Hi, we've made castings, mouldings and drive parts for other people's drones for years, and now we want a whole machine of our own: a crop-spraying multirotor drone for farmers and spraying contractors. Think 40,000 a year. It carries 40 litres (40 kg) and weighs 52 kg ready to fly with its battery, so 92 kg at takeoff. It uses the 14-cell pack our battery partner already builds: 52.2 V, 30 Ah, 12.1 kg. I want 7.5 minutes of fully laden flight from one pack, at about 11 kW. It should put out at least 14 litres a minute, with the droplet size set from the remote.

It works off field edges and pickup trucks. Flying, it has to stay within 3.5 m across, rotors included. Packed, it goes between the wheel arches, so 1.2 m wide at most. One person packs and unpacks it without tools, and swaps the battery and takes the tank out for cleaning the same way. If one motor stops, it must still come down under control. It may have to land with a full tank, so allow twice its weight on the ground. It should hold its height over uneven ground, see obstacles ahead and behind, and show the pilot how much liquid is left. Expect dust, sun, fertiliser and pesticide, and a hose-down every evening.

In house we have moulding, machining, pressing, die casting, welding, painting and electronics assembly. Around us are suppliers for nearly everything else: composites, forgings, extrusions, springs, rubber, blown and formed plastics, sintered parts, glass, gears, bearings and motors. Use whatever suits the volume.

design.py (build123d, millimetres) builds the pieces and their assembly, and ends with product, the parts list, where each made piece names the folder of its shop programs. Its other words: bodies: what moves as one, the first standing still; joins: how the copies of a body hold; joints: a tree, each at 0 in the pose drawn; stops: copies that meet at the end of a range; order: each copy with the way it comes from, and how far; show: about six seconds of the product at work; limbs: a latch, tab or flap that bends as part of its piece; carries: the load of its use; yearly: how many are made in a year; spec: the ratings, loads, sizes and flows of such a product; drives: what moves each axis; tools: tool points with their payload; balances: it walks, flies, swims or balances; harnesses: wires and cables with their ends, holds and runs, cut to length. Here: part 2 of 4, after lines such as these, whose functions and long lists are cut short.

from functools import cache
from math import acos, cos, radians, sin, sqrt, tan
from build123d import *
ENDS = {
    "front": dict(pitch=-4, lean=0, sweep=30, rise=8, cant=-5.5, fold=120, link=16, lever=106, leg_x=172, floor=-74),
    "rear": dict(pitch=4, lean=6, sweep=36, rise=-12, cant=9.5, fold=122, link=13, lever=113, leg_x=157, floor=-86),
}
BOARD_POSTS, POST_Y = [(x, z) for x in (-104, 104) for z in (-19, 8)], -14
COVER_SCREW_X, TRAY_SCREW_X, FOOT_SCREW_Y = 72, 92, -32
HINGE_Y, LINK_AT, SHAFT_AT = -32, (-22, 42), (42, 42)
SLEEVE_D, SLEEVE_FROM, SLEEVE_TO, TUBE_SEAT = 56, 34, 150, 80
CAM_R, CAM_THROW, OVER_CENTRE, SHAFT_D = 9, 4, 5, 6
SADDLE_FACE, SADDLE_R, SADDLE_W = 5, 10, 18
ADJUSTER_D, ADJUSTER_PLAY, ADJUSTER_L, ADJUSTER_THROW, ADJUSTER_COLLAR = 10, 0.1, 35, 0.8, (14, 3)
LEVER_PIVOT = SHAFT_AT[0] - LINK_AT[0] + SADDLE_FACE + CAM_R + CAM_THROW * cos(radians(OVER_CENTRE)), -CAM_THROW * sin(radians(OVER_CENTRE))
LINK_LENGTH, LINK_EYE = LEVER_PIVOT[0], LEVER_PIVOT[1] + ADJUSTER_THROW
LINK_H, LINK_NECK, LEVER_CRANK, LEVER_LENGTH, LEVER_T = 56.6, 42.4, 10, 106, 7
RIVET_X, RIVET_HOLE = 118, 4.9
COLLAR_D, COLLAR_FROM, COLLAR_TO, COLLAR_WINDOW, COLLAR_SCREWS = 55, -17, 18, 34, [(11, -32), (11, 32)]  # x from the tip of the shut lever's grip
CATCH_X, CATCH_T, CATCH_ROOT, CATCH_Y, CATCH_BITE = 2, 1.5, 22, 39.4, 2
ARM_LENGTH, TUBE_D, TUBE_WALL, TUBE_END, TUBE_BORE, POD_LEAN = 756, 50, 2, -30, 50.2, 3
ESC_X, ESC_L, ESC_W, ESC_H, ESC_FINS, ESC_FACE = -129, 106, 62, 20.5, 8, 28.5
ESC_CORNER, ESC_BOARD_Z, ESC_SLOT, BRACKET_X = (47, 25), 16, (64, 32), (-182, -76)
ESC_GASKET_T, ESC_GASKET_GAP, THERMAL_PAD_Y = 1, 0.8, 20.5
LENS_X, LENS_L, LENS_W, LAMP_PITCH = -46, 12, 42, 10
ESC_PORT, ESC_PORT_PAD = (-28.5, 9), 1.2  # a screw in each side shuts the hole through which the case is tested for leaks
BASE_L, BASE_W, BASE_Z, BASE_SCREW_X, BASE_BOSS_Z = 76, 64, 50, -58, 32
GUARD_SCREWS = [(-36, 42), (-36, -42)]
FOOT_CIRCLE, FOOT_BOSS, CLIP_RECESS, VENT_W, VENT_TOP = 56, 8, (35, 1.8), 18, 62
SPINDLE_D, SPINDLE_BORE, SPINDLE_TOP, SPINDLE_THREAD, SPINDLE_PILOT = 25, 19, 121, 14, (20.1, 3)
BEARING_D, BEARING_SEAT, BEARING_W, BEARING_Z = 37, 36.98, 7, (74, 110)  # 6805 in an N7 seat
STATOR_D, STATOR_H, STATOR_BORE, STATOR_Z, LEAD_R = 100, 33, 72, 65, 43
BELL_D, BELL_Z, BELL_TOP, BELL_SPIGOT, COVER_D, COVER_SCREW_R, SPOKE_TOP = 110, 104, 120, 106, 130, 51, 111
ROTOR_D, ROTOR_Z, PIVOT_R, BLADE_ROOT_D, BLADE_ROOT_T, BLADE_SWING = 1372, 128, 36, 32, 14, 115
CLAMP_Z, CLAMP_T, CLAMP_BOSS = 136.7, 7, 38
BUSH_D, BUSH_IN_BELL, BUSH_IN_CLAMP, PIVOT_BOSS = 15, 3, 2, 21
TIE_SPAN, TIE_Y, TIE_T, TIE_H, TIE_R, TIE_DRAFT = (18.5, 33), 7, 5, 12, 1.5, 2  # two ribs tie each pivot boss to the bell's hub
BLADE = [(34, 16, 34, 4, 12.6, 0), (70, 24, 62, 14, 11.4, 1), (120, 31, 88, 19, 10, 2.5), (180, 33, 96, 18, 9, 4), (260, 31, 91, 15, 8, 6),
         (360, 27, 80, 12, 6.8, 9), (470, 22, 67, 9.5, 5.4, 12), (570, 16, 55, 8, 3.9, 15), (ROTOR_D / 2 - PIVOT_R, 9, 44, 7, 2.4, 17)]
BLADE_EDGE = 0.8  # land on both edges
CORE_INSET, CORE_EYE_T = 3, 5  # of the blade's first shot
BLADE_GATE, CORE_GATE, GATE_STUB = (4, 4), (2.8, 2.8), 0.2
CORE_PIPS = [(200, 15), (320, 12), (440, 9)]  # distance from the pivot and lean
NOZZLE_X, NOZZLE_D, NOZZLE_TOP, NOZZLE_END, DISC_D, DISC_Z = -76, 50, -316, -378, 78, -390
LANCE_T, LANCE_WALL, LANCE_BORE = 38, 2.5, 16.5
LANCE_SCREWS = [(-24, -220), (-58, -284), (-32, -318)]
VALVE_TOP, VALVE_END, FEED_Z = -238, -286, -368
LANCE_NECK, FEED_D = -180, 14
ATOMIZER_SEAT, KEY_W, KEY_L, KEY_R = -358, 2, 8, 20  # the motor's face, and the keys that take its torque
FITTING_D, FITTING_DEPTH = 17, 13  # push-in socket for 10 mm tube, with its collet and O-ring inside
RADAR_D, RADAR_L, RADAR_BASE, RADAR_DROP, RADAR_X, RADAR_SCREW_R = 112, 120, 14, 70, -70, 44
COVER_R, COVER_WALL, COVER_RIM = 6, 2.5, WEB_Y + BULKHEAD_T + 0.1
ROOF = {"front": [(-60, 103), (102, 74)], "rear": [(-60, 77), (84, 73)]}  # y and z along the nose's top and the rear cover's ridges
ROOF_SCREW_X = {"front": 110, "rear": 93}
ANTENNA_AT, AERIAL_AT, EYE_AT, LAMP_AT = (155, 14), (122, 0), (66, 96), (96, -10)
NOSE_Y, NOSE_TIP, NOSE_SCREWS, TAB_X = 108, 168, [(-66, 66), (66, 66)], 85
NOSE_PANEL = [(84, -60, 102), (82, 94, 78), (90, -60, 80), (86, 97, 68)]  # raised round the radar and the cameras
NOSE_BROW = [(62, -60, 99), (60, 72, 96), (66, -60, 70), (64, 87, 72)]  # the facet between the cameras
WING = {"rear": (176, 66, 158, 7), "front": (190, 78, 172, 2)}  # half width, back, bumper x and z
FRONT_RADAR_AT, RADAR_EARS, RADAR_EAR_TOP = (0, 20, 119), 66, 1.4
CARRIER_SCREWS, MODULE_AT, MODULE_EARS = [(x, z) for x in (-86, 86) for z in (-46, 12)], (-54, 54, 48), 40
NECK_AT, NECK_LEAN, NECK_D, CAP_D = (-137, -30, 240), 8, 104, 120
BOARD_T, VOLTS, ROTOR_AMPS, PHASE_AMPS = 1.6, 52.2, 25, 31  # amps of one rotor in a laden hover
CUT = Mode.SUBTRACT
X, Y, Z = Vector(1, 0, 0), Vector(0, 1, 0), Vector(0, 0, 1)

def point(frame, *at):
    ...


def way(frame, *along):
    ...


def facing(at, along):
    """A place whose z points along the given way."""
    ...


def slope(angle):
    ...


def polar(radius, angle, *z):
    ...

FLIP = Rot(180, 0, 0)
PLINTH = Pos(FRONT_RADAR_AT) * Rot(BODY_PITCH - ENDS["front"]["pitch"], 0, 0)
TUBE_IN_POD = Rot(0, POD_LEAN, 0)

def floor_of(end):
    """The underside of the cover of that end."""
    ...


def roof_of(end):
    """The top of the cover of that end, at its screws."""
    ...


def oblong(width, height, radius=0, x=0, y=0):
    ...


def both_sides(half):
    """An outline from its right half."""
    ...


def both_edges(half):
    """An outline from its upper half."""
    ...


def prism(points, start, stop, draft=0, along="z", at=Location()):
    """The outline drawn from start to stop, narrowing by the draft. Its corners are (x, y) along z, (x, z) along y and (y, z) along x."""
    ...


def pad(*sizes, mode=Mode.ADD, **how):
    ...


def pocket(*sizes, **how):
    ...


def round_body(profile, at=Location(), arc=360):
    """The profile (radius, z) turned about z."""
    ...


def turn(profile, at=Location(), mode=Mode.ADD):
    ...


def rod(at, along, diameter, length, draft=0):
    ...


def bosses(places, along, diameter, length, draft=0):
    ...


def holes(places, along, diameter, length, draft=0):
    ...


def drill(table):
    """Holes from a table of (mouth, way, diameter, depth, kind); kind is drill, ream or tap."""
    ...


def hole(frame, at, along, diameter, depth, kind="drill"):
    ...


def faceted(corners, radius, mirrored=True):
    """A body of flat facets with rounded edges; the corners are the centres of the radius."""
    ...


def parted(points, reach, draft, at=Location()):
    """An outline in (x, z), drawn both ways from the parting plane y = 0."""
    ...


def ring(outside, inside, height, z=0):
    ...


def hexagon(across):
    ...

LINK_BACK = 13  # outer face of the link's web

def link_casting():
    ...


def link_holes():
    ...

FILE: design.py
def make_lock_link():
    with BuildPart() as part:
        add(link_casting())
        pocket(oblong(60, ADJUSTER_L, 6, LINK_LENGTH + 14), -10, LINK_BACK - 3.5, along="y")  # cheeks milled to the adjuster's length
        drill(link_holes())
    return part.part


HANDLE = Rot(0, LEVER_CRANK, 0)


@cache
def lever_forging():
    with BuildPart() as part:
        add(rod((-CAM_THROW, 0, -20), Z, 2 * CAM_R, 40) & parted(oblong(60, 17.6), 12, 3))
        add(rod((0, 0, -20), Z, 16, 40) & parted(oblong(60, 30.4, 0, 0, -1.5), 12, 3))
        add(parted(both_edges([(3, 13), (34, 10, 30), (58, 14, 30), (LEVER_LENGTH, 14, 6)]), LEVER_T / 2, 5, HANDLE))
    return part.part


def lever_holes():
    return [hole(Location(), (0, 0, 14), -Z, ADJUSTER_D, 32, "ream")]


def make_lock_lever():
    with BuildPart() as part:
        add(lever_forging())
        drill(lever_holes())
    return part.part


def adjuster_holes():
    return [hole(Location(), (ADJUSTER_THROW, 0, ADJUSTER_L / 2), -Z, 6, ADJUSTER_L + 1)]


def make_lock_adjuster():
    """Eccentric bush in the lever. It is turned until the lever shuts with 90 N, which pulls 2.8 kN in the link, and is then clamped between the link's milled cheeks."""
    across, height = ADJUSTER_COLLAR
    with BuildPart() as part:
        bosses([(0, 0, -ADJUSTER_L / 2)], Z, ADJUSTER_D - ADJUSTER_PLAY, ADJUSTER_L)
        pad(hexagon(across), ADJUSTER_L / 2 - height, ADJUSTER_L / 2)
        drill(adjuster_holes())
    return part.part


def make_lock_saddle():
    """Seat of the lever's cam, on the cross shaft. Its lip keeps the shut link from swinging out, and its foot stands over the root's sleeve."""
    centre, foot = SADDLE_FACE + SADDLE_R, SLEEVE_D / 2 + 0.2 - SHAFT_AT[1]
    (sill, low), (lip, high) = ((centre - x, y) for x, y in (polar(SADDLE_R, -4), polar(SADDLE_R, 30)))
    with BuildPart() as part:
        with BuildSketch():
            with BuildLine():
                ThreePointArc((sill, low), (SADDLE_FACE, 0), (lip, high))
                Polyline((lip, high), (lip - 1.5, 6.5), (-3, 6.5), (-5.5, 3), (-5.5, foot), (4.5, foot), (sill, low))
            make_face()
            Circle(SHAFT_D / 2, mode=CUT)
        extrude(amount=SADDLE_W / 2, both=True)
    return part.part


def make_lever_grip():
    with BuildPart() as part:
        pad(oblong(LEVER_T + 6, 34, 4), 64, LEVER_LENGTH + 3, along="x")
        fillet(part.edges().group_by(Axis.X)[-1], 1.2)
        pocket(oblong(LEVER_T - 0.5, 27.2, 0.5), 64, LEVER_LENGTH, along="x")
    return part.part


def collar_place(end):
    """On the tube's axis, abreast of the tip of the shut lever's grip."""
    along = Rot(0, -ENDS[end]["rise"], 0)
    lever = Pos(*LINK_AT, 0) * Pos(*LEVER_PIVOT, 0) * Rot(0, 0, -OVER_CENTRE) * (FLIP if end == "front" else Location()) * HANDLE
    return along * Pos(point(lever, LEVER_LENGTH + 3, 0, 0).dot(way(along, X)), 0, 0)


def catch_window():
    """Room for the lever's grip, and for the steel under the catch's barb."""
    return prism([(COLLAR_FROM - 1, 0), (CATCH_X + CATCH_T + 2.6, 0), (CATCH_X + CATCH_T + 2, 28.5), (COLLAR_FROM - 1, 28.5)], -40, 40) & prism(oblong(99, COLLAR_WINDOW), 0, 30, 1, "y")


def make_collar(half):
    """Half of the collar at the end of an arm root. The half at +y carries the safety catch, which springs over the shut lever; a thumb pushes it outward."""
    back, length, middle = CATCH_X + CATCH_T, COLLAR_TO - COLLAR_FROM, (COLLAR_FROM + COLLAR_TO) / 2
    with BuildPart() as part:
        add(rod((COLLAR_FROM, 0, 0), X, COLLAR_D, length) & prism(oblong(length, 99, 0, middle), 0, half * 30, 0.6, "y"))
        bosses([(x, 0, z) for x, z in COLLAR_SCREWS], Y * half, 7.4, 3 if half > 0 else 8.5, 1)
        pad(oblong(11, 64, 2, COLLAR_SCREWS[0][0]), 0, half * 2.6, 1, "y")
        if half > 0:
            leaf = prism([(CATCH_X - 0.2, 8), (back + 0.2, 8), (back - 0.2, CATCH_Y + 9), (CATCH_X + 0.2, CATCH_Y + 9)], -30, 30)
            add(leaf & prism(both_edges([(8, 23.5), (28, 23, 6), (CATCH_Y + 9, 15, 4)]), -10, 10, along="x"))
            barb = prism([(CATCH_X + 1, CATCH_Y), (-CATCH_BITE, CATCH_Y), (-CATCH_BITE, CATCH_Y + 0.8), (CATCH_X + 1, CATCH_Y + 7)], -20, 20)
            add(barb & prism(oblong(20, 28), CATCH_Y, CATCH_Y + 8, 1, "y"))
            add(catch_window(), mode=CUT)
            pocket(oblong(8, 28, 0, CATCH_X - 3.7), 28, CATCH_Y, 0.6, "y")
        holes([(COLLAR_FROM, 0, 0)], X, TUBE_D, length)
        holes([(x, 0, z) for x, z in COLLAR_SCREWS], Y * half, 3.3 if half > 0 else 2.4, 9, 0.6)
        pocket(oblong(200, 200), half * 0.3, -half * 30, along="y")
    return part.part


# ---- Arm; x from the pod's middle
def make_arm_tube():
    start = TUBE_SEAT - ARM_LENGTH
    with BuildPart() as part:
        bosses([(start, 0, 0)], X, TUBE_D, TUBE_END - start)
        holes([(start, 0, 0)], X, TUBE_D - 2 * TUBE_WALL, TUBE_END - start)
        pocket(oblong(*ESC_SLOT, 10, ESC_X), -30, 30, along="y")
        holes([(BASE_SCREW_X, 0, -30)], Z, 4.5, 60)
        holes([(RIVET_X - ARM_LENGTH, 0, -30)], Z, RIVET_HOLE, 60)
    return part.part


GROMMET_X, LOOM_Z, LOOM_D, HOSE_Z, HOSE_D = (TUBE_SEAT + 10 - ARM_LENGTH, -217), -5, 14, 11, 10
SEAL_X, PHASE_AT, PHASE_D, SEAL_HOSE_Z, LANCE_WIRES_Z = -70, (11, 3), 9.6, 14, -14
LOOM_WAY, PHASE_WAYS = [(0, LOOM_Z, LOOM_D)], [(k * PHASE_AT[0], k * PHASE_AT[1], PHASE_D) for k in (1, -1)]
GROMMETS = {"Front loom grommet": LOOM_WAY, "Loom grommet": [*LOOM_WAY, (0, HOSE_Z, HOSE_D)],
            "Front tube seal": PHASE_WAYS, "Rear tube seal": [*PHASE_WAYS, (0, SEAL_HOSE_Z, HOSE_D), (0, LANCE_WIRES_Z, 4)]}  # y, z and bore of each way through


def make_loom_grommet(piece):
    """Shuts the tube at one side of the controllers."""
    with BuildPart() as part:
        bosses([(0, 0, 0)], Z, TUBE_D - 2 * TUBE_WALL + 0.4, 4)
        for x, y, bore in GROMMETS[piece]:
            holes([(x, y, 0)], Z, bore, 4)
    return part.part


@cache
def esc_bracket_stock():
    with BuildPart() as part:
        bosses([(BRACKET_X[0], 0, 0)], X, 54.6, BRACKET_X[1] - BRACKET_X[0])
        pad(both_sides([(25, -18, 1.5), (25, -ESC_W / 2, 1), (ESC_FACE, -ESC_W / 2, 1), (ESC_FACE, ESC_W / 2, 1), (25, ESC_W / 2, 1), (25, 18, 1.5)]), *BRACKET_X, along="x")
        holes([(BRACKET_X[0], 0, 0)], X, TUBE_D + 0.3, 200)
    return part.part


ESC_SCREWS = [(ESC_X + i * ESC_CORNER[0], j * ESC_CORNER[1]) for i in (1, -1) for j in (1, -1)]
ESC_BOARD_SCREWS = [(ESC_X - 36, -3), (ESC_X + 46, 0)]
ESC_SIDES = [flip * Rot(-90, 0, 0) * Pos(0, 0, ESC_FACE) for flip in (Location(), FLIP)]


def make_esc_bracket():
    with BuildPart() as part:
        add(esc_bracket_stock())
        pocket(oblong(*ESC_SLOT, 10, ESC_X), -30, 30, along="y")
        drill([hole(side, (*at, 0), -Z, 3, 5, "tap") for side in ESC_SIDES for at in ESC_SCREWS])
    return part.part


def make_esc_gasket():
    """Under the rim of a controller's case."""
    with BuildPart() as part:
        pad(oblong(ESC_L, ESC_W, 5), 0, ESC_GASKET_T)
        pocket(oblong(*ESC_SLOT, 10), 0, ESC_GASKET_T)
        holes([(x - ESC_X, y, 0) for x, y in ESC_SCREWS], Z, 3.2, ESC_GASKET_T)
    return part.part


@cache
def esc_casting():
    floor, outside = ESC_H - 2.5, prism(oblong(ESC_L, ESC_W, 5, ESC_X), 0, ESC_H, 1)
    with BuildPart() as part:
        add(outside)
        pocket(oblong(ESC_L - 4, ESC_W - 4, 3, ESC_X), 0, floor, 1.5)
        for k in range(14):
            pad(oblong(2.4, ESC_W - 3, 0, ESC_BOARD_SCREWS[0][0] + 5.8 * k), ESC_H, ESC_H + ESC_FINS, 3)
        for x, y in ESC_SCREWS:
            add(prism(oblong(18, 18, 4, x + 5 * (x - ESC_X) / ESC_CORNER[0], y + 5 * y / ESC_CORNER[1]), floor + 1, 0, 1.5) & outside)
        for k in (1, -1):
            pad(oblong(8, 2.6, 0, ESC_X + ESC_PORT[0], k * (ESC_W / 2 + ESC_PORT_PAD - 1.15)), 0, ESC_H - 4, 1)
            for x in (18, 26, 34):  # ribs
                pad(oblong(3, 2.6, 0, ESC_X + x, k * (ESC_W / 2 - 0.2)), 0, ESC_H - 2, 1)
        bosses([(*at, floor + 1) for at in ESC_BOARD_SCREWS], -Z, 6.4, floor + 1 - ESC_BOARD_Z, 3)
        bosses([(*at, ESC_H) for at in ESC_BOARD_SCREWS], Z, 6.2, 6, 3)
        for level, along in ((0, Z), (ESC_H, -Z)):
            holes([(*at, level) for at in ESC_SCREWS], along, 3, 8, 2)
        pocket(oblong(6, 3 * LAMP_PITCH, 2, ESC_X + LENS_X), ESC_H, floor, 3)
    return part.part


def esc_case_holes():
    return [*(hole(Location(), (*at, 0), Z, 3.4, ESC_H + 1) for at in ESC_SCREWS), *(hole(Location(), (*at, ESC_BOARD_Z), Z, 3, 6, "tap") for at in ESC_BOARD_SCREWS)]


def esc_ports():
    return [facing((ESC_X + ESC_PORT[0], k * (ESC_W / 2 + ESC_PORT_PAD), ESC_PORT[1]), Y * k) for k in (1, -1)]


def esc_port_holes():
    return [hole(port, (0, 0, 0), -Z, 3, 4.5, "tap") for port in esc_ports()]


def make_esc_case():
    with BuildPart() as part:
        add(esc_casting())
        drill(esc_case_holes() + esc_port_holes())
    return part.part


LENS = Pos(ESC_X + LENS_X, 0, ESC_H)


def make_lamp_lens():
    """Bonded all round the window in the case's roof, with a dome over each pair of lamps."""
    with BuildPart() as part:
        pad(oblong(LENS_L, LENS_W, 3), 0, ESC_FINS - 1, 3)
        fillet(part.edges().group_by(Axis.Z)[-1], 1.5)
        pocket(oblong(LENS_L - 4.4, LENS_W - 4.4, 1.2), 0, ESC_FINS - 3, 3)
        for k in (-1, 0, 1):
            turn([(0, -1), (3, -1), (3, 0), (1.6, 1, 2), (0, 1)], Pos(0, k * LAMP_PITCH, ESC_FINS - 1))
    return part.part


ESC_BOARD = Pos(ESC_X, 0, ESC_BOARD_Z) * FLIP
ESC_OUTLINE = both_sides([(41, -28), (41, -19, 3), (50, -19), (50, 19), (41, 19, 3), (41, 28)])
ESC_SUPPLY_PADS, ESC_PHASE_PADS = [(-16, -8), (-8, -8)], [(x, 9) for x in (-22, 0, 22)]
ESC_BOARD_HOLES = [(x - ESC_X, -y) for x, y in ESC_BOARD_SCREWS]


def make_board(outline, drilled, thickness=BOARD_T):
    with BuildPart() as part:
        pad(outline, 0, thickness)
        for diameter, places in drilled.items():
            holes([(*at, 0) for at in places], Z, diameter, thickness)
    return part.part


def make_thermal_pad():
    """Squeezed to 2 between the board and its case, behind the bridge and behind the capacitors."""
    with BuildPart() as part:
        pad(oblong(76, 14, 2), 0, 2.5)
    return part.part


def base_core():
    return round_body([(0, -80), (24.8, -80), (23.9, -26), (0, -26)], TUBE_IN_POD * Rot(0, 90, 0))


@cache
def base_casting():
    """A cage with a platform for each motor."""
    with BuildPart() as part:
        add(parted(oblong(BASE_L + 1, 2 * BASE_Z + 1.6, 5), BASE_W / 2, 0.8))
        for k in (1, -1):
            pocket(oblong(BASE_L - 9, 2 * BASE_Z - 11, 5), k * (BASE_W / 2 + 1), 0, 1.5, "y")
            bosses([(x, 0, z) for x, z in GUARD_SCREWS], Y * k, 9.6, BASE_W / 2 + 1, 1)
        turn([(0, BRACKET_X[1]), (SLEEVE_D / 2, BRACKET_X[1]), (SLEEVE_D / 2, -44), (30, -39), (30, -36), (0, -36)], TUBE_IN_POD * Rot(0, 90, 0))
        add(TUBE_IN_POD * (rod((BASE_SCREW_X, 0, -40), Z, 10, 80) & parted(oblong(200, 2 * BASE_BOSS_Z), 8, 1)))
        add(base_core(), mode=CUT)
    return part.part


FOOT_SCREWS = [polar(FOOT_CIRCLE / 2, 45 + 90 * k) for k in range(4)]
FOOT_PIN = (24, 0)


def make_motor_base():
    with BuildPart() as part:
        add(base_casting())
        holes([point(TUBE_IN_POD, -80, 0, 0)], way(TUBE_IN_POD, X), TUBE_BORE, 54)
        for flip in (Location(), FLIP):
            pocket(oblong(100, 100), BASE_Z, BASE_Z + 5, at=flip)
            drill([hole(flip, (0, 0, BASE_Z), -Z, SPINDLE_D, 9), hole(flip, (0, 0, BASE_Z), -Z, *CLIP_RECESS)])
            drill([hole(flip, (*FOOT_PIN, BASE_Z), -Z, 4, 9, "ream"), *(hole(flip, (*at, BASE_Z), -Z, 4, 9, "tap") for at in FOOT_SCREWS)])
        drill(base_side_holes())
    return part.part


def base_side_holes():
    return [*(hole(TUBE_IN_POD, (BASE_SCREW_X, 0, k * BASE_BOSS_Z), Z * -k, 4, 9, "tap") for k in (1, -1)),
            *(hole(Location(), (x, k * (BASE_W / 2 + 1), z), Y * -k, 4, 10, "tap") for x, z in GUARD_SCREWS for k in (1, -1))]


@cache
def make_guard():
    """The half at +y of the foam guard."""
    with BuildPart() as part:
        turn([(0, 64), (60, 64, 2), (84, 32, 5), (83, -72), (0, -72)])
        add(Solid.make_loft([Wire.make_circle(62, Plane.XY.offset(-72.5)), Wire.make_circle(119, Plane((12, 0, 70)))]), mode=Mode.INTERSECT)
        pocket([(81.5, 0), (77, 50), (100, 50), (100, -50), (77, -50)], -80, 80)  # flat of the nose
        pad([(-75.5, -35, 3), (-40, -38), (-40, 38), (-75.5, 35, 3)], 0, 58, 1.5, "y")  # cheek ahead of the controller
        split(bisect_by=Plane.ZX)
        holes([(0, 0, -80)], Z, BELL_D + 4, 160)
        holes([point(TUBE_IN_POD, -100, 0, 0)], way(TUBE_IN_POD, X), SLEEVE_D + 1, 60)
        pocket(oblong(30, 76, 3, BASE_SCREW_X + 8, 3), -1, 7, 3, "y")
        pocket(oblong(40, 66, 0, -94.5), -1, 70, 0.6, "y", TUBE_IN_POD)
        bosses([(x, 50, z) for x, z in GUARD_SCREWS], -Y, 17, 49 - BASE_W / 2, 2)
        holes([(x, 90, z) for x, z in GUARD_SCREWS], -Y, 11, 83 - BASE_W / 2, 1)
        holes([(x, 20, z) for x, z in GUARD_SCREWS], Y, 4.5, 30)
    return part.part


# ---- Motor; z from the pod's middle
def carrier_vents():
    return [prism(oblong(14, VENT_W, 2, 36), BASE_Z - 1, VENT_TOP, 2, at=Rot(0, 0, 90 * k)) for k in range(4)]


@cache
def carrier_casting():
    """The fan draws air in through four windows under the stator, and along eight fins."""
    with BuildPart() as part:
        turn([(11.5, BASE_Z - 0.5), (38.4, BASE_Z - 0.5), (38, STATOR_Z + 0.5), (36.9, STATOR_Z + 0.5), (36.3, 96), (33.8, 96), (32.7, BASE_Z + 4, 1),
              (16.3, BASE_Z + 4, 1.5), (15.6, 68.5), (12.2, 68.5)])
        bosses([(*at, BASE_Z + 3) for at in FOOT_SCREWS], Z, 12, FOOT_BOSS - 3, 3)
        for k in range(8):
            pad(oblong(10, 3.6, 0, 30.5), BASE_Z + 3, 94, 1.3, at=Rot(0, 0, 22.5 + 45 * k))
        add(carrier_vents(), mode=CUT)
    return part.part


def make_stator_carrier():
    with BuildPart() as part:
        add(carrier_casting())
        pocket(oblong(90, 90), BASE_Z, BASE_Z - 2)
        turn([(STATOR_BORE / 2 - 0.03, STATOR_Z), (45, STATOR_Z), (45, 100), (STATOR_BORE / 2 - 0.03, 100)], mode=CUT)
        holes([(0, 0, 68)], Z, 36, 2)
        holes([(0, 0, 45)], Z, SPINDLE_D, 30)
        holes([(*at, 45) for at in FOOT_SCREWS], Z, 4.5, 15)
        holes([(*FOOT_PIN, 45)], Z, 4.2, 12)
    return part.part


CLIP_D, CLIP_Z = 23.9, BEARING_Z[1] + BEARING_W
CLIP_T, CLIP_GROOVE = 1.2, 1.3
CLIP_GROOVES = (BASE_Z - CLIP_GROOVE, CLIP_Z)
SPINDLE = [(11.9, BASE_Z - 5), (12.48, BASE_Z - 4.4), (12.48, BASE_Z + 0.5), (12.53, BASE_Z + 1), (12.53, 68), (14.2, 68), (14.2, BEARING_Z[0]),
           (12.493, BEARING_Z[0]), (12.493, SPINDLE_TOP - 0.6), (11.9, SPINDLE_TOP)]  # pilot, press seat, collar, g6 seat for the inner rings, which stand still
SPACER = (28, SPINDLE_D + 0.2, BEARING_Z[1] - BEARING_Z[0] - BEARING_W)  # between the inner rings


def make_spindle():
    """Fixed and hollow, with an M20 x 1 thread for the lance and DIN 471 grooves under the carrier and over the bearings."""
    with BuildPart() as part:
        turn([(SPINDLE_BORE / 2, SPINDLE[0][1]), *SPINDLE, (SPINDLE_BORE / 2, SPINDLE_TOP)])
        for z in CLIP_GROOVES:
            turn([(CLIP_D / 2, z), (13, z), (13, z + CLIP_GROOVE), (CLIP_D / 2, z + CLIP_GROOVE)], mode=CUT)
        holes([(0, 0, SPINDLE_TOP)], -Z, 20, SPINDLE_THREAD)
        holes([(0, 0, SPINDLE_TOP)], -Z, *SPINDLE_PILOT)
    return part.part


def make_circlip():
    with BuildPart() as part:
        add(ring(28.6, CLIP_D, CLIP_T))
        pocket(oblong(8, 3, 0, 13), 0, 2)
    return part.part


def make_stator():
    """24 wound teeth, with the cooling air's way between them."""
    with BuildPart() as part:
        with BuildSketch(Plane.XY.offset(STATOR_Z)):
            Circle(STATOR_D / 2)
            Circle(STATOR_BORE / 2, mode=CUT)
        extrude(amount=STATOR_H)
        with Locations((0, 0, STATOR_Z + STATOR_H / 2)), PolarLocations(44, 24):
            Box(8.5, 9, STATOR_H + 8)
        with Locations((0, 0, STATOR_Z + STATOR_H / 2)), PolarLocations(46, 24, 7.5):
            Box(10, 1.6, STATOR_H, mode=CUT)
        pad(oblong(17, 7, 3, 0, LEAD_R), STATOR_Z, BASE_Z)  # boot of the phase leads
    return part.part


def make_magnet_ring():
    """Steel ring with its magnets."""
    with BuildPart() as part:
        turn([(BELL_SPIGOT / 2, 62), (BELL_D / 2, 62), (BELL_D / 2, BELL_Z), (BELL_SPIGOT / 2, BELL_Z), (BELL_SPIGOT / 2, STATOR_Z + STATOR_H),
              (STATOR_D / 2 + 0.5, STATOR_Z + STATOR_H), (STATOR_D / 2 + 0.5, STATOR_Z), (BELL_SPIGOT / 2, STATOR_Z)])
    return part.part


BELL_PARTING = BELL_Z - 0.5
PIVOTS = [(k * PIVOT_R, 0) for k in (1, -1)]
COVER_SCREWS = [(0, k * COVER_SCREW_R) for k in (1, -1)]


@cache
def bell_casting():
    low, top = BEARING_Z[0] - 0.5, BELL_TOP + 0.5
    tie = prism(both_sides([(TIE_T / 2, 0), (TIE_T / 2 - TIE_H * slope(TIE_DRAFT), TIE_H, TIE_R)]), *TIE_SPAN, along="x")
    with BuildPart() as part:
        turn([(16.6, BELL_PARTING), (21.7, BELL_PARTING), (21.2, top), (18.2, top), (17.8, BEARING_Z[1] + 0.5), (17, BEARING_Z[1] + 0.5)])
        bosses([(*at, BELL_PARTING) for at in PIVOTS], Z, PIVOT_BOSS, top - BELL_PARTING, 1.5)
        add([Rot(0, 0, angle) * Pos(0, k * TIE_Y, BELL_PARTING) * tie for angle in (0, 180) for k in (1, -1)])  # they carry the blades' flapping moment into the hub
        fillet([edge for edge in part.edges(Select.NEW) if edge.center().Z > BELL_Z], TIE_R)
        turn([(18.2, low), (21, low), (21.7, BELL_PARTING), (16.6, BELL_PARTING), (17.2, BEARING_Z[0] + BEARING_W - 0.5), (17.9, BEARING_Z[0] + BEARING_W - 0.5)])
        turn([(50.2, 100), (53.4, 100), (53.6, BELL_PARTING), (63, BELL_PARTING), (62.8, 106.5), (54.5, 106.5), (54.2, SPOKE_TOP - 1), (50.2, SPOKE_TOP - 1), (49.8, BELL_PARTING)])
        for k in range(6):
            spoke = oblong(33, 4.5, 0, 36) if k % 3 else oblong(13, 7, 0, 46)  # to the rim from the hub, or from a pivot boss
            pad(spoke, BELL_PARTING, SPOKE_TOP - 1.5 + 3 * (k % 3 == 0), 3, at=Rot(0, 0, 60 * k))
        holes([(*at, top) for at in PIVOTS], -Z, 6.2, top - BELL_PARTING, 2)
        bosses([(*at, BELL_PARTING) for at in COVER_SCREWS], Z, 8, SPOKE_TOP - BELL_PARTING, 3)
    return part.part


def make_bell():
    with BuildPart() as part:
        add(bell_casting())
        turn([(BELL_SPIGOT / 2 - 0.03, 98), (70, 98), (70, BELL_Z), (BELL_SPIGOT / 2 - 0.03, BELL_Z)], mode=CUT)
        pocket(oblong(120, 60), BELL_TOP, BELL_TOP + 2)
        holes([(0, 0, BEARING_Z[0] + BEARING_W)], -Z, BEARING_SEAT, 10)
        holes([(0, 0, BEARING_Z[1])], Z, BEARING_SEAT, 12)
        holes([(*at, 100) for at in PIVOTS], Z, 8, 22)
        holes([(*at, BELL_TOP) for at in PIVOTS], -Z, BUSH_D, BUSH_IN_BELL)
        holes([(*at, 98) for at in COVER_SCREWS], Z, 3, 14)
    return part.part


def make_motor_cover():
    """A fan: its vanes throw the cooling air out under its rim."""
    with BuildPart() as part:
        turn([(22.5, 118.6), (47, 117.6, 30), (COVER_D / 2 - 0.2, 113), (COVER_D / 2, 112.1), (COVER_D / 2, 111.2), (47, 115.8, 30), (22.4, 116.8)])
        vane = prism(oblong(7, 1.4, 0, 59.3), 115, 106.5, 1) & round_body([(40, 100), (70, 100), (70, 110.8), (40, 118.4)])
        add([Rot(0, 0, 20 * k) * vane for k in range(18)])
        bosses([(*at, 115.2) for at in COVER_SCREWS], -Z, 9.6, 115.2 - SPOKE_TOP, 2)
        bosses([(*at, 115.2) for at in COVER_SCREWS], Z, 9.6, 2.6, 3)
        holes([(*at, 119) for at in COVER_SCREWS], -Z, 6.6, 117 - SPOKE_TOP, 1)
        holes([(*at, 109) for at in COVER_SCREWS], Z, 3.4, 5)
        holes([(*at, 120) for at in PIVOTS], -Z, PIVOT_BOSS + 1, 8, 2)
    return part.part


CLAMP_PARTING = CLAMP_Z + 3


@cache
def clamp_forging():
    outline = both_sides([(12, -24, 20), (PIVOT_R + 14, -12, 12), (PIVOT_R + 14, 12, 12), (12, 24, 20)])
    with BuildPart() as part:
        pad(outline, CLAMP_PARTING, CLAMP_Z + CLAMP_T, 12)
        pad(outline, CLAMP_PARTING, CLAMP_Z - 1, 5)
        turn([(0, 123), (20.1, 123, 1), (20.9, CLAMP_Z), (21.5, CLAMP_Z + CLAMP_T - 1), (18, 146, 2), (0, 146)])
    return part.part


def make_blade_clamp():
    with BuildPart() as part:
        add(clamp_forging())
        turn([(CLAMP_BOSS / 2, 120), (70, 120), (70, CLAMP_Z), (CLAMP_BOSS / 2, CLAMP_Z)], mode=CUT)
        holes([(0, 0, 120)], Z, 25, 30)
        holes([(*at, 130) for at in PIVOTS], Z, 8.2, 20)
        holes([(*at, CLAMP_Z) for at in PIVOTS], Z, BUSH_D, BUSH_IN_CLAMP)
    return part.part


def make_hub_cap():
    barbs = [(radius, z - drop) for z in (144.5, 141.5) for radius, drop in ((12.6, 0), (13.1, 0.6), (12.6, 2.4))]
    with BuildPart() as part:
        turn([(0, 151), (10, 150.4, 12), (17, 147.5), (17, 146), (12.6, 146), *barbs, (12, 138), (10, 138), (9.8, 147.6), (0, 148.2)])
    return part.part

def blade_points(station, core=False):
    """Upper and lower line of a blade section, each from the leading to the trailing edge. The full oval of the neck runs into an airfoil that is thickest at a quarter of its chord."""
    x, lead, chord, angle, thick, rise = station
    lines, oval = [], min(max((BLADE[1][0] - x) / 50, 0), 1)
    first, last, share = (CORE_INSET / chord, 0.66 + 0.22 * oval, 1 / 3) if core else (0, 1, 1)
    for k in (1, -1):
        line = []
        for step in (0, 0.04, 0.14, 0.3, 0.5, 0.7, 0.86, 0.96, 1):
            s = first + (last - first) * step
            fullness = oval * (4 * s * (1 - s)) ** 0.35 + (1 - oval) * 3.08 * s**0.5 * (1 - s) ** 1.5
            half, camber = share * (BLADE_EDGE + (thick - BLADE_EDGE) * fullness) / 2, 0.12 * max(chord - BLADE[0][2], 0) * s * (1 - s)
            line.append(point(Pos(x, 0, rise) * Rot(angle, 0, 0), 0, lead - s * chord, k * (half if 0 < step < 1 else BLADE_EDGE / 2) + camber))
        lines.append(line)
    return lines


def blade_section(station, core=False):
    upper, lower = blade_points(station, core)
    return Wire([Edge.make_spline(upper, parameters=BLADE_STEPS), Edge.make_line(upper[-1], lower[-1]), Edge.make_spline(lower, parameters=BLADE_STEPS), Edge.make_line(lower[0], upper[0])])


BLADE_STEPS = [0, 0.09, 0.2, 0.34, 0.5, 0.66, 0.8, 0.91, 1]
BLADE_NECK = [(4, 15, 30, 0, 13, 0), (16, 13.5, 27, 0, 13, 0)]
CORE_STATIONS = BLADE_NECK + BLADE[:-2]


@cache
def airfoil():
    return Solid.make_loft([blade_section(station) for station in BLADE_NECK + BLADE])


@cache
def whole_blade():
    """Turns counterclockwise; the pivot is at the origin. Eye and shank are solid, and the blade is coned 1.5 degrees, so that its pull takes the lift's moment off the neck."""
    with BuildPart() as part:
        add([airfoil(), blade_eye(BLADE_ROOT_D, BLADE_ROOT_T, BLADE_GATE)])
        add(pivot_pins(), mode=CUT)
    return part.part


def blade_eye(diameter, thickness, gate):
    """With the stub of its gate."""
    half, face, back = thickness / 2, (diameter - thickness * slope(1.5)) / 2, -diameter / 2 - GATE_STUB
    return round_body([(0, -half), (face, -half), (diameter / 2, 0), (face, half), (0, half)]) + prism(oblong(*gate), back, back + 2, along="x")


def pivot_pins():
    return [rod((0, 0, k * BLADE_ROOT_T / 2), Z * -k, BUSH_D + 0.33, BLADE_ROOT_T / 2, 0.5) for k in (1, -1)]


@cache
def core_body():
    return Solid.make_loft([blade_section(station, True) for station in CORE_STATIONS], ruled=True) + blade_eye(BLADE_ROOT_D - 2 * CORE_INSET, CORE_EYE_T, CORE_GATE)


def core_pips():
    """They hold the core in the middle of the second mould, and end at the blade's skin."""
    pips = []
    for x, angle in CORE_PIPS:
        across = way(Rot(angle, 0, 0), Z)
        (one, _), (other, _) = airfoil().find_intersection_points(Axis((x, 4, 0), across))
        tip = (one - other).length / 2 + 0.06
        pips.append(round_body([(0, -tip), (0.7, -tip), (2.6, 0), (0.7, tip), (0, tip)], Plane((one + other) / 2, x_dir=X, z_dir=across).location))
    return pips


@cache
def make_blade_core():
    """First shot: the middle third of the blade's thick part, so that no layer is thicker than the nylon moulds without voids."""
    with BuildPart() as part:
        add([core_body(), *core_pips()])
        add(pivot_pins(), mode=CUT)
    return part.part


@cache
def make_blade():
    """Second shot, of the same nylon: it fuses to the warm core."""
    with BuildPart() as part:
        add(whole_blade())
        add([core_body(), *core_pips()], mode=CUT)
    return part.part


BUSH_R, BUSH_L = BUSH_D / 2 - 0.02, CLAMP_Z + BUSH_IN_CLAMP - BELL_TOP + BUSH_IN_BELL
BUSH = [(4.1, 0), (BUSH_R - 0.3, 0), (BUSH_R, 0.3), (BUSH_R, BUSH_L - 0.3), (BUSH_R - 0.3, BUSH_L), (4.1, BUSH_L)]


def make_blade_bush():
    """Sits in counterbores of bell and clamp, which take the blade's pull off the bolt."""
    with BuildPart() as part:
        turn(BUSH)
    return part.part


def make_spring_washer():
    """Of 0.5 strip, 1.9 high when free and 0.7 as fitted, where it presses with 70 N."""
    with BuildPart() as part:
        with BuildSketch(Plane.XZ):
            with BuildLine():
                for z in (0, 0.5):
                    ThreePointArc((-13.1, z), (0, z + 0.3), (13.1, z))
                for x in (-13.1, 13.1):
                    Line((x, 0), (x, 0.5))
            make_face()
        extrude(amount=14, both=True)
        add(ring(26, BUSH_D + 0.5, 2, -0.5), mode=Mode.INTERSECT)
    return part.part


# ---- Lance; shaft and nut are drawn upward, as on the motor that they hang from
LANCE_SHAFT = [(9.3, 110), (10, 110.7), (10, SPINDLE_TOP), (11, SPINDLE_TOP), (11, 150), (12, 151), (12, 165), (10.8, 165), (10.8, 186), (13.5, 186), (13.5, 192)]
LANCE_NUT = [(12, 152), (16, 152), (17, 153), (17, 179), (16, 180), (14.5, 180), (14.5, 164), (12, 164)]
LANCE_FLATS = 23


def make_lance_shaft():
    """M20 x 1 into the spindle, tightened to its shoulder by the flats; M24 x 1.5 for the nut, which clamps the housing's collar on the knurled flange."""
    with BuildPart() as part:
        turn([(LANCE_BORE / 2, LANCE_SHAFT[0][1]), *LANCE_SHAFT, (LANCE_BORE / 2, LANCE_SHAFT[-1][1])])
        for k in (1, -1):
            pocket(oblong(30, 10, 0, 0, k * (LANCE_FLATS / 2 + 5)), 185, 193)
    return part.part


def make_lance_nut():
    with BuildPart() as part:
        turn(LANCE_NUT)
    return part.part


def lance_body(inset):
    """The half at +y of the lance's flat body, less the inset all round."""
    corners = [(-12, -203), (12, -203), (15, -232), (15, -283), (-24, -326), (-62, -336), (-84, -318), (-66, -276), (-28, -213)]
    crown = [(-8, -222), (8, -222), (12, -236), (12, -280), (-26, -316), (-60, -326), (-70, -314), (-54, -276), (-24, -228)]
    return faceted([*((x, -6, z) for x, z in corners), *((x + (-30 - x) * 0.01, 6, z + (-270 - z) * 0.01) for x, z in corners), *((x, LANCE_T / 2 - 5, z) for x, z in crown)], 5 - inset, False)


@cache
def lance_half(heads):
    """At +y. One half takes the screws' heads, the other their threads."""
    barrel, radius = Pos(NOZZLE_X, 0, 0), NOZZLE_D / 2
    with BuildPart() as part:
        add(lance_body(0))
        turn([(0, LANCE_NECK + 0.4), (14.5, LANCE_NECK), (16, LANCE_NECK - 0.04), (16.5, LANCE_NECK - 0.6), (16.5, -212), (0, -213)])
        turn([(0, NOZZLE_TOP + 1), (radius, NOZZLE_TOP, 4), (radius, NOZZLE_END + 0.5), (0, NOZZLE_END)], barrel)
        add(lance_body(LANCE_WALL), mode=CUT)
        turn([(0, -160), (10.8, -160), (10.8, -185.8), (13.5, -186), (13.5, -192), (10.8, -192.2), (10.8, -195), (14, -195.2), (14, -210), (0, -210)], mode=CUT)
        turn([(0, NOZZLE_TOP - 1.5), (22, NOZZLE_TOP - 2.5), (22, ATOMIZER_SEAT), (19, ATOMIZER_SEAT - 0.1), (19, -360.4), (22.5, -360.5), (22.5, NOZZLE_END - 2), (0, NOZZLE_END - 2)], barrel, CUT)
        pad(oblong(KEY_W, KEY_L, 0, 0, ATOMIZER_SEAT + KEY_L / 2 - 1), radius - 2, KEY_R, 0.6, "y", barrel)  # key in the motor's notch
        bosses([(0, LANCE_T / 2 - 1, z) for z in (-250, -274)], -Y, 4, LANCE_T / 2 - 14, 2)  # press on the valve
        add([prism(oblong(20, 2, 0, 1, z), 18, FITTING_D / 2 + 0.2, 0.6, "y") & lance_body(1) for z in (VALVE_TOP + 1, VALVE_END + 1)])
        add([rod((x, 18, z), -Y, 9.6 if heads else 7, 18, 1) & lance_body(1) for x, z in LANCE_SCREWS])
        holes([(2, 0, VALVE_END + 4)], -Z, FITTING_D + 0.2, 40)
        holes([(NOZZLE_X + 15, 0, FEED_Z)], X, FEED_D, 20)
        if heads:
            holes([(x, 25, z) for x, z in LANCE_SCREWS], -Y, 6.6, 22, 0.6)
        holes([(x, -1, z) for x, z in LANCE_SCREWS], Y, 3.3 if heads else 2.4, 5 if heads else 13.5, 0.6)
        split(bisect_by=Plane.ZX)
    return part.part


def push_in(mouth, out, length):
    """A hose socket that stands out so far, with the release ring of its collet."""
    radius = FITTING_D / 2
    turn([(0, 0), (radius - 1, 0), (radius - 1, -1.2), (radius - 2.4, -1.2), (radius - 2.4, -2.6), (radius, -2.6), (radius, -length), (0, -length)], facing(mouth, out))
    holes([mouth], -out, HOSE_D, FITTING_DEPTH)


def make_valve():
    with BuildPart() as part:
        pad(oblong(26, 26, 5, 1), VALVE_END + 2, VALVE_TOP)
        bosses([(-10, 0, -266)], -X, 24, 28)  # coil
        push_in((2, 0, VALVE_TOP + 10), Z, 12)
        push_in((2, 0, VALVE_END - 22), -Z, 26)
        holes([(2, 0, VALVE_TOP + 10)], -Z, 7, 90)
    return part.part


def make_feed_elbow():
    """Leads the liquid on to the disc; x from the disc's axis."""
    with BuildPart() as part:
        bosses([(9, 0, FEED_Z)], X, FEED_D, 18)
        bosses([(14, 0, FEED_Z)], -Z, 8, 14)
        pad(oblong(17, 14.8, 1, 0, FEED_Z), 18.7, 20.7, along="x")  # square collar inside the lance's wall
        push_in((32, 0, FEED_Z), X, 6.9)
        holes([(11.5, 0, FEED_Z)], X, 7, 21)
        holes([(14, 0, FEED_Z)], -Z, 5.5, 14)
    return part.part


def make_atomizer_motor():
    """Two notches in its end shield keep it from turning in the lance."""
    with BuildPart() as part:
        bosses([(0, 0, ATOMIZER_SEAT)], Z, 44, 39.4)
        holes([(0, 0, ATOMIZER_SEAT)], Z, 8.1, 30)
        for k in (1, -1):
            pocket(oblong(KEY_W + 0.2, KEY_L, 0, 0, ATOMIZER_SEAT + KEY_L / 2), k * (KEY_R - 0.2), k * NOZZLE_D / 2, along="y")
    return part.part


def make_atomizer_shaft():
    with BuildPart() as part:
        bosses([(0, 0, -328)], -Z, 8, 66)
        pocket(oblong(4, 10, 0, 5), -380, -395)
        holes([(0, 0, -394)], Z, 3, 9)
    return part.part


def make_atomizer_disc():
    """A shallow bowl with radial ribs and a ring of teeth."""
    rim = DISC_D / 2
    with BuildPart() as part:
        turn([(0, -381), (6.2, -381), (6.5, DISC_Z - 1), (rim - 0.1, DISC_Z + 2), (rim, DISC_Z), (11, DISC_Z - 3), (9, -402), (6.5, -402), (6, -396.5), (0, -396.5)])
        for k in range(12):
            pad(oblong(13, 1.4, 0, 26.5), DISC_Z - 0.3, DISC_Z + 4, 2, at=Rot(0, 0, 30 * k))
        for k in range(24):
            pad(oblong(2, 5, 0, rim - 1.8), DISC_Z + 1, DISC_Z + 8, 2, at=Rot(0, 0, 15 * k + 7.5))
        add(rod((0, 0, -394), Z, 8, 14, -0.6) - prism(oblong(4, 10, 0, 5), -394, -379, 0.6), mode=CUT)
        holes([(0, 0, -398)], Z, 3.4, 5)
    return part.part


# ---- Covers, in the frames of their ends
def on_floor(end, x, y):
    return tuple(point(floor_of(end), x, y, COVER_R))


def wing(end, radius):
    half, back = WING[end][:2]
    return faceted([(half + 3, -60, 44), (118, -60, 62), (half + 3, -60, -38), (half, back, 39), (118, back, 55), (half, back, -35)], radius)


def jaw_openings(end, inner):
    """Room for the jaws, locks and legs at both sides of a cover."""
    back = WING[end][1]
    return [prism([(k * inner, 39), (k * inner, -120), (k * 230, -120), (k * 230, 39)], -70, back - 0.5, 1, "y") for k in (1, -1)]


ANTENNA_SEAT = Pos(0, ANTENNA_AT[1], 80) * Rot(-1.5, 0, 0)


@cache
def rear_body(inset):
    radius = COVER_R - inset
    with BuildPart() as part:
        add(faceted([(110, -60, 68), (131, -60, 48), (131, -60, -41), on_floor("rear", 104, -60), (106, 84, 65), (127, 98, 45), (127, 104, -38), on_floor("rear", 98, 106),
                     (100, 122, 42), (101, 131, -38)], radius))
        add(wing("rear", radius))
        near, far = ROOF["rear"]
        ridge = [(78, *near), (108, *near), (66, -60, 60), (121, -60, 52), (82, *far), (102, *far), (80, 118, 50), (99, 118, 49), (72, 100, 44), (116, 92, 52), (80, 124, 8), (96, 124, 8), (80, -60, 0)]
        mast = [(*tuple(point(ANTENNA_SEAT, ANTENNA_AT[0] + x, y, -COVER_R)),) for x, y in ((-16, -74), (16, -74), (-14, 10), (14, 10), (-7, 17), (7, 17))]
        mast += [(ANTENNA_AT[0] + x, y, z) for x, y, z in ((-21, -60, 28), (21, -60, 28), (-18, 34, 31), (18, 34, 31), (-9, 44, 31), (9, 44, 31))]
        for k in (1, -1):
            add([faceted([(k * x, y, z) for x, y, z in corners], radius, False) for corners in (ridge, mast)])
    return part.part


TAB_Y, TAB_Z = 108, -87


@cache
def rear_cover_moulding():
    with BuildPart() as part:
        add(rear_body(0))
        for x in (-TAB_X, TAB_X):
            pad(oblong(24, 18, 3, x, TAB_Z + 4), TAB_Y, TAB_Y + 3.5, 2, "y")
        add(rear_body(COVER_WALL), mode=CUT)
        add(jaw_openings("rear", 121), mode=CUT)
        pocket(oblong(500, 400), COVER_RIM, -100, along="y")
        pocket(oblong(108, 50, 0, 0, 70), -70, -8, 1, "y")  # notch for the battery's nose
        holes([(x, TAB_Y - 1, TAB_Z) for x in (-TAB_X, TAB_X)], Y, 3.2, 6)
    return part.part


def cover_screw_holes(end):
    return [*(hole(floor_of(end), (k * x, FOOT_SCREW_Y, 0), Z, 4.5, 4) for k in (1, -1) for x in (COVER_SCREW_X, TRAY_SCREW_X)),
            *(hole(roof_of(end), (k * ROOF_SCREW_X[end], 0, 0), -Z, 4.5, 4) for k in (1, -1))]


def rear_cover_holes():
    return [*cover_screw_holes("rear"), *(hole(ANTENNA_SEAT, (k * ANTENNA_AT[0], 0, 0), -Z, 12.5, 4) for k in (1, -1))]


def make_rear_cover():
    with BuildPart() as part:
        add(rear_cover_moulding())
        drill(rear_cover_holes())
    return part.part


TRAY_DEPTH = 10


def make_lower_cover():
    """The dark lower cover; z from the underside of the grey one."""
    back = floor_of("rear").inverse()
    with BuildPart() as part:
        pad(both_sides([(104, COVER_RIM, 8), (98, 116, 3)]), 0, -TRAY_DEPTH, 8)
        pocket(oblong(300, 300), TAB_Y, 140, along="y", at=back)
        pocket(both_sides([(101.5, COVER_RIM + 2.5, 6), (96, 104.5, 3)]), 0, 2.5 - TRAY_DEPTH, 8)
        screws = [(k * TRAY_SCREW_X, FOOT_SCREW_Y) for k in (1, -1)]
        bosses([(*at, 2 - TRAY_DEPTH) for at in screws], Z, 13.6, TRAY_DEPTH - 2, 3.5)
        holes([(*at, -TRAY_DEPTH) for at in screws], Z, 9.2, TRAY_DEPTH - 2.5, 3.5)
        holes([(*at, -3) for at in screws], Z, 4.8, 3, 3.5)
        for x in (-TAB_X, TAB_X):
            pad(oblong(6.5, 7, 0, x, 103.4), 2 - TRAY_DEPTH, -2, 3.5)  # boss for the tab's screw
        add(tray_pins(), mode=CUT)
    return part.part


def tray_pins():
    return [floor_of("rear").inverse() * rod((x, TAB_Y, TAB_Z), -Y, 2.35, 11, 0.5) for x in (-TAB_X, TAB_X)]


def make_bumper():
    with BuildPart() as part:
        pad(oblong(44, 48, 7), 0, 26, 5)
        fillet(part.edges().group_by(Axis.Z)[-1], 4)
        pocket(oblong(36, 40, 4), 0, 22, 5)
    return part.part


def make_antenna():
    with BuildPart() as part:
        turn([(0, -12), (6, -12), (6, 0), (19, 0), (17.5, 35, 3), (0, 35)])
    return part.part


def make_aerial():
    with BuildPart() as part:
        turn([(0, -12), (6, -12), (6, 0), (9, 0), (8, 12), (5, 18), (4.5, 96, 3), (0, 96)])
    return part.part


def make_thin_nut():
    with BuildPart() as part:
        pad(hexagon(18), 0, 6)
        holes([(0, 0, 0)], Z, 12, 6)
    return part.part


@cache
def nose_body(inset):
    radius, front, (near, far) = COVER_R - inset, NOSE_Y - COVER_R, ROOF["front"]
    with BuildPart() as part:
        add(faceted([(136, *near), (184, -60, 52), (150, -60, -44), on_floor("front", 134, -60), (132, *far), (143, front, 58), (143, front, -40), on_floor("front", 130, front - 1)], radius))
        add(wing("front", radius))
        add(faceted(NOSE_PANEL, radius))
        add(faceted(NOSE_BROW, radius))
        for k in (1, -1):
            turn([(0, -60), (15.5 - inset, -60), (13 - inset, 88 - inset, 3 - inset * 0.8), (0, 88 - inset)], facing((k * EYE_AT[0], 0, EYE_AT[1]), Y))
    return part.part


def nose_plinth():
    """The collar under the front radar."""
    with BuildPart() as part:
        turn([(RADAR_D / 2 + 0.8, 16), (RADAR_D / 2 + 2, -50), (RADAR_D / 2 - 2, -50), (RADAR_D / 2 - 1, 16)], Pos(FRONT_RADAR_AT))
        for x in (-RADAR_EARS, RADAR_EARS):
            pad(oblong(7, 2.6, 0, x - 6.5 * x / RADAR_EARS), -30, -1, 0.6, at=Pos(FRONT_RADAR_AT))
            turn([(0, -30), (4.2, -30), (3.9, -1), (1.45, -1), (1.35, -9), (0, -9)], Pos(FRONT_RADAR_AT) * Pos(x, 0, 0))
        pocket(oblong(200, 200), 0, 50, at=PLINTH)
    return part.part


NOSE_WINDOW = oblong(268, 114, 14, 0, 1)


@cache
def nose_moulding():
    with BuildPart() as part:
        add([nose_body(0), nose_plinth()])
        add(nose_body(COVER_WALL), mode=CUT)
        add(jaw_openings("front", 138), mode=CUT)
        pocket(oblong(500, 400), COVER_RIM, -100, along="y")
        pocket(NOSE_WINDOW, NOSE_Y + 1, NOSE_Y - 5, 3, "y")
        bosses([(x, NOSE_Y - 1, z) for x, z in NOSE_SCREWS], -Y, 7.5, 11, 1)
        holes([(x, NOSE_Y, z) for x, z in NOSE_SCREWS], -Y, 2.8, 13)
        holes([(k * EYE_AT[0], 84, EYE_AT[1]) for k in (1, -1)], Y, 14.2, 5)
    return part.part


def nose_holes():
    return [*cover_screw_holes("front"), *(hole(floor_of("front"), (k * AERIAL_AT[0], AERIAL_AT[1], 0), Z, 12.5, 3) for k in (1, -1)), hole(Pos(FRONT_RADAR_AT), (0, 26, -14), -Z, 16, 8)]


def make_nose_shell():
    with BuildPart() as part:
        add(nose_moulding())
        drill(nose_holes())
    return part.part


def cover_body(inset):
    """The nose cover."""
    tip = NOSE_TIP - COVER_R
    return faceted([(133, 96, 75), (144, 96, 58), (144, 96, -40), (131, 96, -64), (120, 140, 62), (134, 146, 42), (134, 146, -36), (118, 142, -58), (112, tip, 32), (116, tip, -44)], COVER_R - inset)


GIMBAL_Z, GIMBAL_SCREWS, LAMP_SCREWS, NOSE_TONGUE = -18, (-16, 16), (-13, 13), (104, -54.5)


def make_nose_cover():
    with BuildPart() as part:
        add(cover_body(0))
        add(cover_body(COVER_WALL), mode=CUT)
        add([rod((x, NOSE_TIP, z), -Y, 14.4, NOSE_TIP - NOSE_Y, 1) & cover_body(1) for x, z in NOSE_SCREWS])
        pocket(oblong(500, 400), NOSE_Y, 50, along="y")
        holes([(x, NOSE_TIP, z) for x, z in NOSE_SCREWS], -Y, 10, NOSE_TIP - NOSE_Y - 3, 1)
        holes([(x, NOSE_Y, z) for x, z in NOSE_SCREWS], Y, 3.8, 4)
        for x in (-NOSE_TONGUE[0], NOSE_TONGUE[0]):  # tongues that rest on the sill of the shell's window
            add(prism(oblong(26, 3, 0, x, NOSE_TONGUE[1]), NOSE_TIP, NOSE_Y - 9, 0.6, "y") & cover_body(1))
        holes([*((k * LAMP_AT[0], NOSE_TIP, LAMP_AT[1]) for k in (1, -1)), (0, NOSE_TIP, GIMBAL_Z)], -Y, 12.5, 3)
        holes([(x, NOSE_TIP, GIMBAL_Z) for x in GIMBAL_SCREWS], -Y, 3.4, 3)
        holes([(k * LAMP_AT[0], NOSE_TIP, LAMP_AT[1] + z) for k in (1, -1) for z in LAMP_SCREWS], -Y, 3.4, 3)
    return part.part


def make_work_lamp():
    with BuildPart() as part:
        turn([(0, -12), (6, -12), (6, 0), (19, 0), (18, 9), (15, 9), (0, 12)])
        holes([(0, y, 0) for y in LAMP_SCREWS], Z, 3, 6)
    return part.part


def make_vision_camera():
    with BuildPart() as part:
        turn([(0, -22), (9, -22), (9, 0), (7, 0), (7, 3), (5, 3), (0, 1.5)])
    return part.part


def make_gimbal_yoke():
    with BuildPart() as part:
        pad([(-15, 0), (15, 0), (15, 48, 14), (-15, 48, 14)], -30, 30, along="x")
        pocket(oblong(37, 40), 8, 50)
        holes([(-26, 0, 33)], X, 8.1, 52)
        holes([(x, 0, 0) for x in GIMBAL_SCREWS], Z, 3, 7)
    return part.part


def make_gimbal_camera():
    with BuildPart() as part:
        bosses([(-18, 0, 33)], X, 36, 36)
        bosses([(-26, 0, 33)], X, 8, 52)
        turn([(0, 45), (10, 45), (10, 55), (8, 55), (0, 54)])
    return part.part


def make_board_carrier():
    """Tray in the nose; x and y are the frame's x and -z."""
    with BuildPart() as part:
        pad(both_sides([(114, 56, 6), (114, -22, 6), (102, -74, 6)]), 0, 7, 1)
        pocket(both_sides([(111.5, 53.5, 4), (111.5, -21.7, 4), (100, -71.5, 4)]), 7, 2.5, 1)
        posts = [*((x, -z, 2) for x, z in CARRIER_SCREWS), *((x + k * MODULE_EARS, -MODULE_AT[2], 2) for x in MODULE_AT[:2] for k in (1, -1))]
        bosses(posts, Z, 6.5, 7, 1)
        bosses([(k * x, y - HUB_Z, 2) for k in (1, -1) for x, y in ((16, 29), (32, -28))], Z, 4, 7, 1)  # bear the board under its plugs
        holes([(x, y, 0) for x, y, _ in posts], Z, 2.3, 9)
        holes([(x, -z, 0) for x, z in BOARD_POSTS], Z, 4.5, 3)
    return part.part


def make_module():
    """A sealed, finned case with two ears."""
    with BuildPart() as part:
        pad(oblong(70, 42, 4), 0, 16)
        pad(oblong(2 * MODULE_EARS + 9, 10, 4), 0, 2.5)
        for x in range(-28, 29, 8):
            pad(oblong(2, 14, 0, x, -12), 16, 19)
        holes([(k * MODULE_EARS, 0, 0) for k in (1, -1)], Z, 3.2, 3)
    return part.part


AVIONICS_SCREWS = [(-24, -18), (24, 18)]


def make_avionics():
    """Plugs on to the middle of the distribution board."""
    with BuildPart() as part:
        pad(oblong(58, 46, 6), 0, 20)
        fillet(part.edges().group_by(Axis.Z)[-1], 3)
        holes([(*at, 0) for at in AVIONICS_SCREWS], Z, 3, 6)
    return part.part


POWER_T = 3
POWER_OUTLINE = both_sides([(112, 32, 5), (112, -14, 5), (58, -24, 6), (46, -46, 5)])
POWER_HOLES = [(x, -z) for x, z in BOARD_POSTS]
BLADE_PINS = [(k * (7 + 5 * i), y) for k in (1, -1) for i in range(5) for y in (-41, -36, -31)]
DATA_TAILS = [(0, -39), (0, -33)]
HUB_Z = -17
HUB_OUTLINE = oblong(190, 68, 4)
HUB_HOLES = [*((x, HUB_Z - z) for x, z in CARRIER_SCREWS), *AVIONICS_SCREWS]
TANK_BOARD_OUTLINE, TANK_BOARD_HOLES = oblong(62, 62, 3), [(-26, -26), (26, 26)]
TANK_LEADS = {"supply": (0, 1, 6.8), "pump R": (18, 1, 5.2), "pump L": (-18, 1, 5.2), "flowmeter": (10, -10, 3.9), "gauge": (-10, -10, 3.5)}  # x and y of each socket, and its cable


# Sockets of the boards, in the order of their numbers: plug family and the nets from pin 1. R and L are the aircraft's sides
CAN, BRIDGE, NOSE_SUPPLY = ["CAN_H", "CAN_L"], ["EXCITE", "GND", "WEIGHT_P", "WEIGHT_N"], ["+12V_NOSE", "GND"]
ESC_SOCKET = ("PH", ["THROTTLE", "TELEMETRY", "GND"])
PACK_DATA = {"R": "PACK_TX", "L": "PACK_RX"}


def arm_signals(arm):
    return [net if net == "GND" else f"{net}_{arm}{level}" for level in "UL" for net in ESC_SOCKET[1]]


def trunk(s, supply):
    """The tank's supply and the converters' come through fuses of their own. Each trunk carries one way of the battery's serial line."""
    signals = [net for net in arm_signals(f"R{s}") if net != "GND"]
    return "Micro-Fit", [supply, "GND", f"VSYS_{s}", "+12V", *signals, f"UNFOLDED_R{s}", f"DISC_{s}", f"VALVE_{s}", PACK_DATA[s]]


TANK_PLUG = ("Micro-Fit", ["VAUX", "VAUX", "GND", "GND", "+12V", *CAN, "GND"])
SOCKETS = {
    "Power board": {f"{name} {s}": socket for s in "RL" for name, socket in (
        ("trunk", trunk(s, f"VAUX_{s}")), ("arm", ("PH", arm_signals(f"R{s}"))), ("detector", ("PH", ["+12V", "GND", f"UNFOLDED_R{s}"])),
        ("lance", ("XH", [f"VDISC_{s}", "GND", f"DISC_{s}", "+12V", f"COIL_{s}"])))},
    "Distribution board": {f"{name} {s}": socket for s in "RL" for name, socket in (
        ("trunk", trunk(s, "VAUX")), ("arm", ("PH", arm_signals(f"F{s}"))), ("detector", ("PH", [*NOSE_SUPPLY, f"UNFOLDED_F{s}"])), ("radar", ("XH", ["+12V_RADAR", "GND", *CAN])),
        ("lamp", ("PH", [NOSE_SUPPLY[0], "LAMP_RETURN"])), ("vision", ("PH", [*NOSE_SUPPLY, f"VIDEO_{s}", "SYNC", "GND"])), ("load cell", ("PH", BRIDGE)))} | {
        "load cell F": ("PH", BRIDGE), "tank": TANK_PLUG, "camera": ("PH", [*NOSE_SUPPLY, "VIDEO_PILOT", "TILT", "GND"]), "radio": ("PH", [*NOSE_SUPPLY, *CAN, "VIDEO_PILOT", "GND"]),
        "spray": ("PH", [*NOSE_SUPPLY, *CAN, *BRIDGE])},
    "Tank board": {"supply": TANK_PLUG, **{f"pump {s}": ("XH", [f"VPUMP_{s}", "GND", f"PUMP_{s}", f"TACHO_{s}"]) for s in "RL"},
                   "flowmeter": ("PH", ["+12V", "GND", "FLOW_R", "FLOW_L"]), "gauge": ("PH", ["+12V", "GND", "EMPTY"])},
}
OUTLETS = {("rear", "VBAT"): (84, 0), ("rear", "GND"): (84, 14), ("front", "VBAT"): (66, -12), ("front", "GND"): (66, 24)}  # screw terminals on each half of the power board


def make_terminal_barrier():
    """Stands between the two poles' terminals, so that no lug can turn on to the other pole; x from the board's middle."""
    with BuildPart() as part:
        pad(oblong(16, 16, 2, 69), 0, 2, 2)
        pad(oblong(37, 1.7, 0, 80), 0, 15, 0.6)
    return part.part


def socket_ref(board, name):
    return f"J{list(SOCKETS[board]).index(name) + 1}"


def outlet_ref(end, net, s):
    return f"J{11 + list(OUTLETS).index((end, net)) + 4 * (s == 'L')}"


# ---- Tank and pumps
UPRIGHT = Rot(0, NECK_LEAN, 0)  # the tank is built with its neck upright
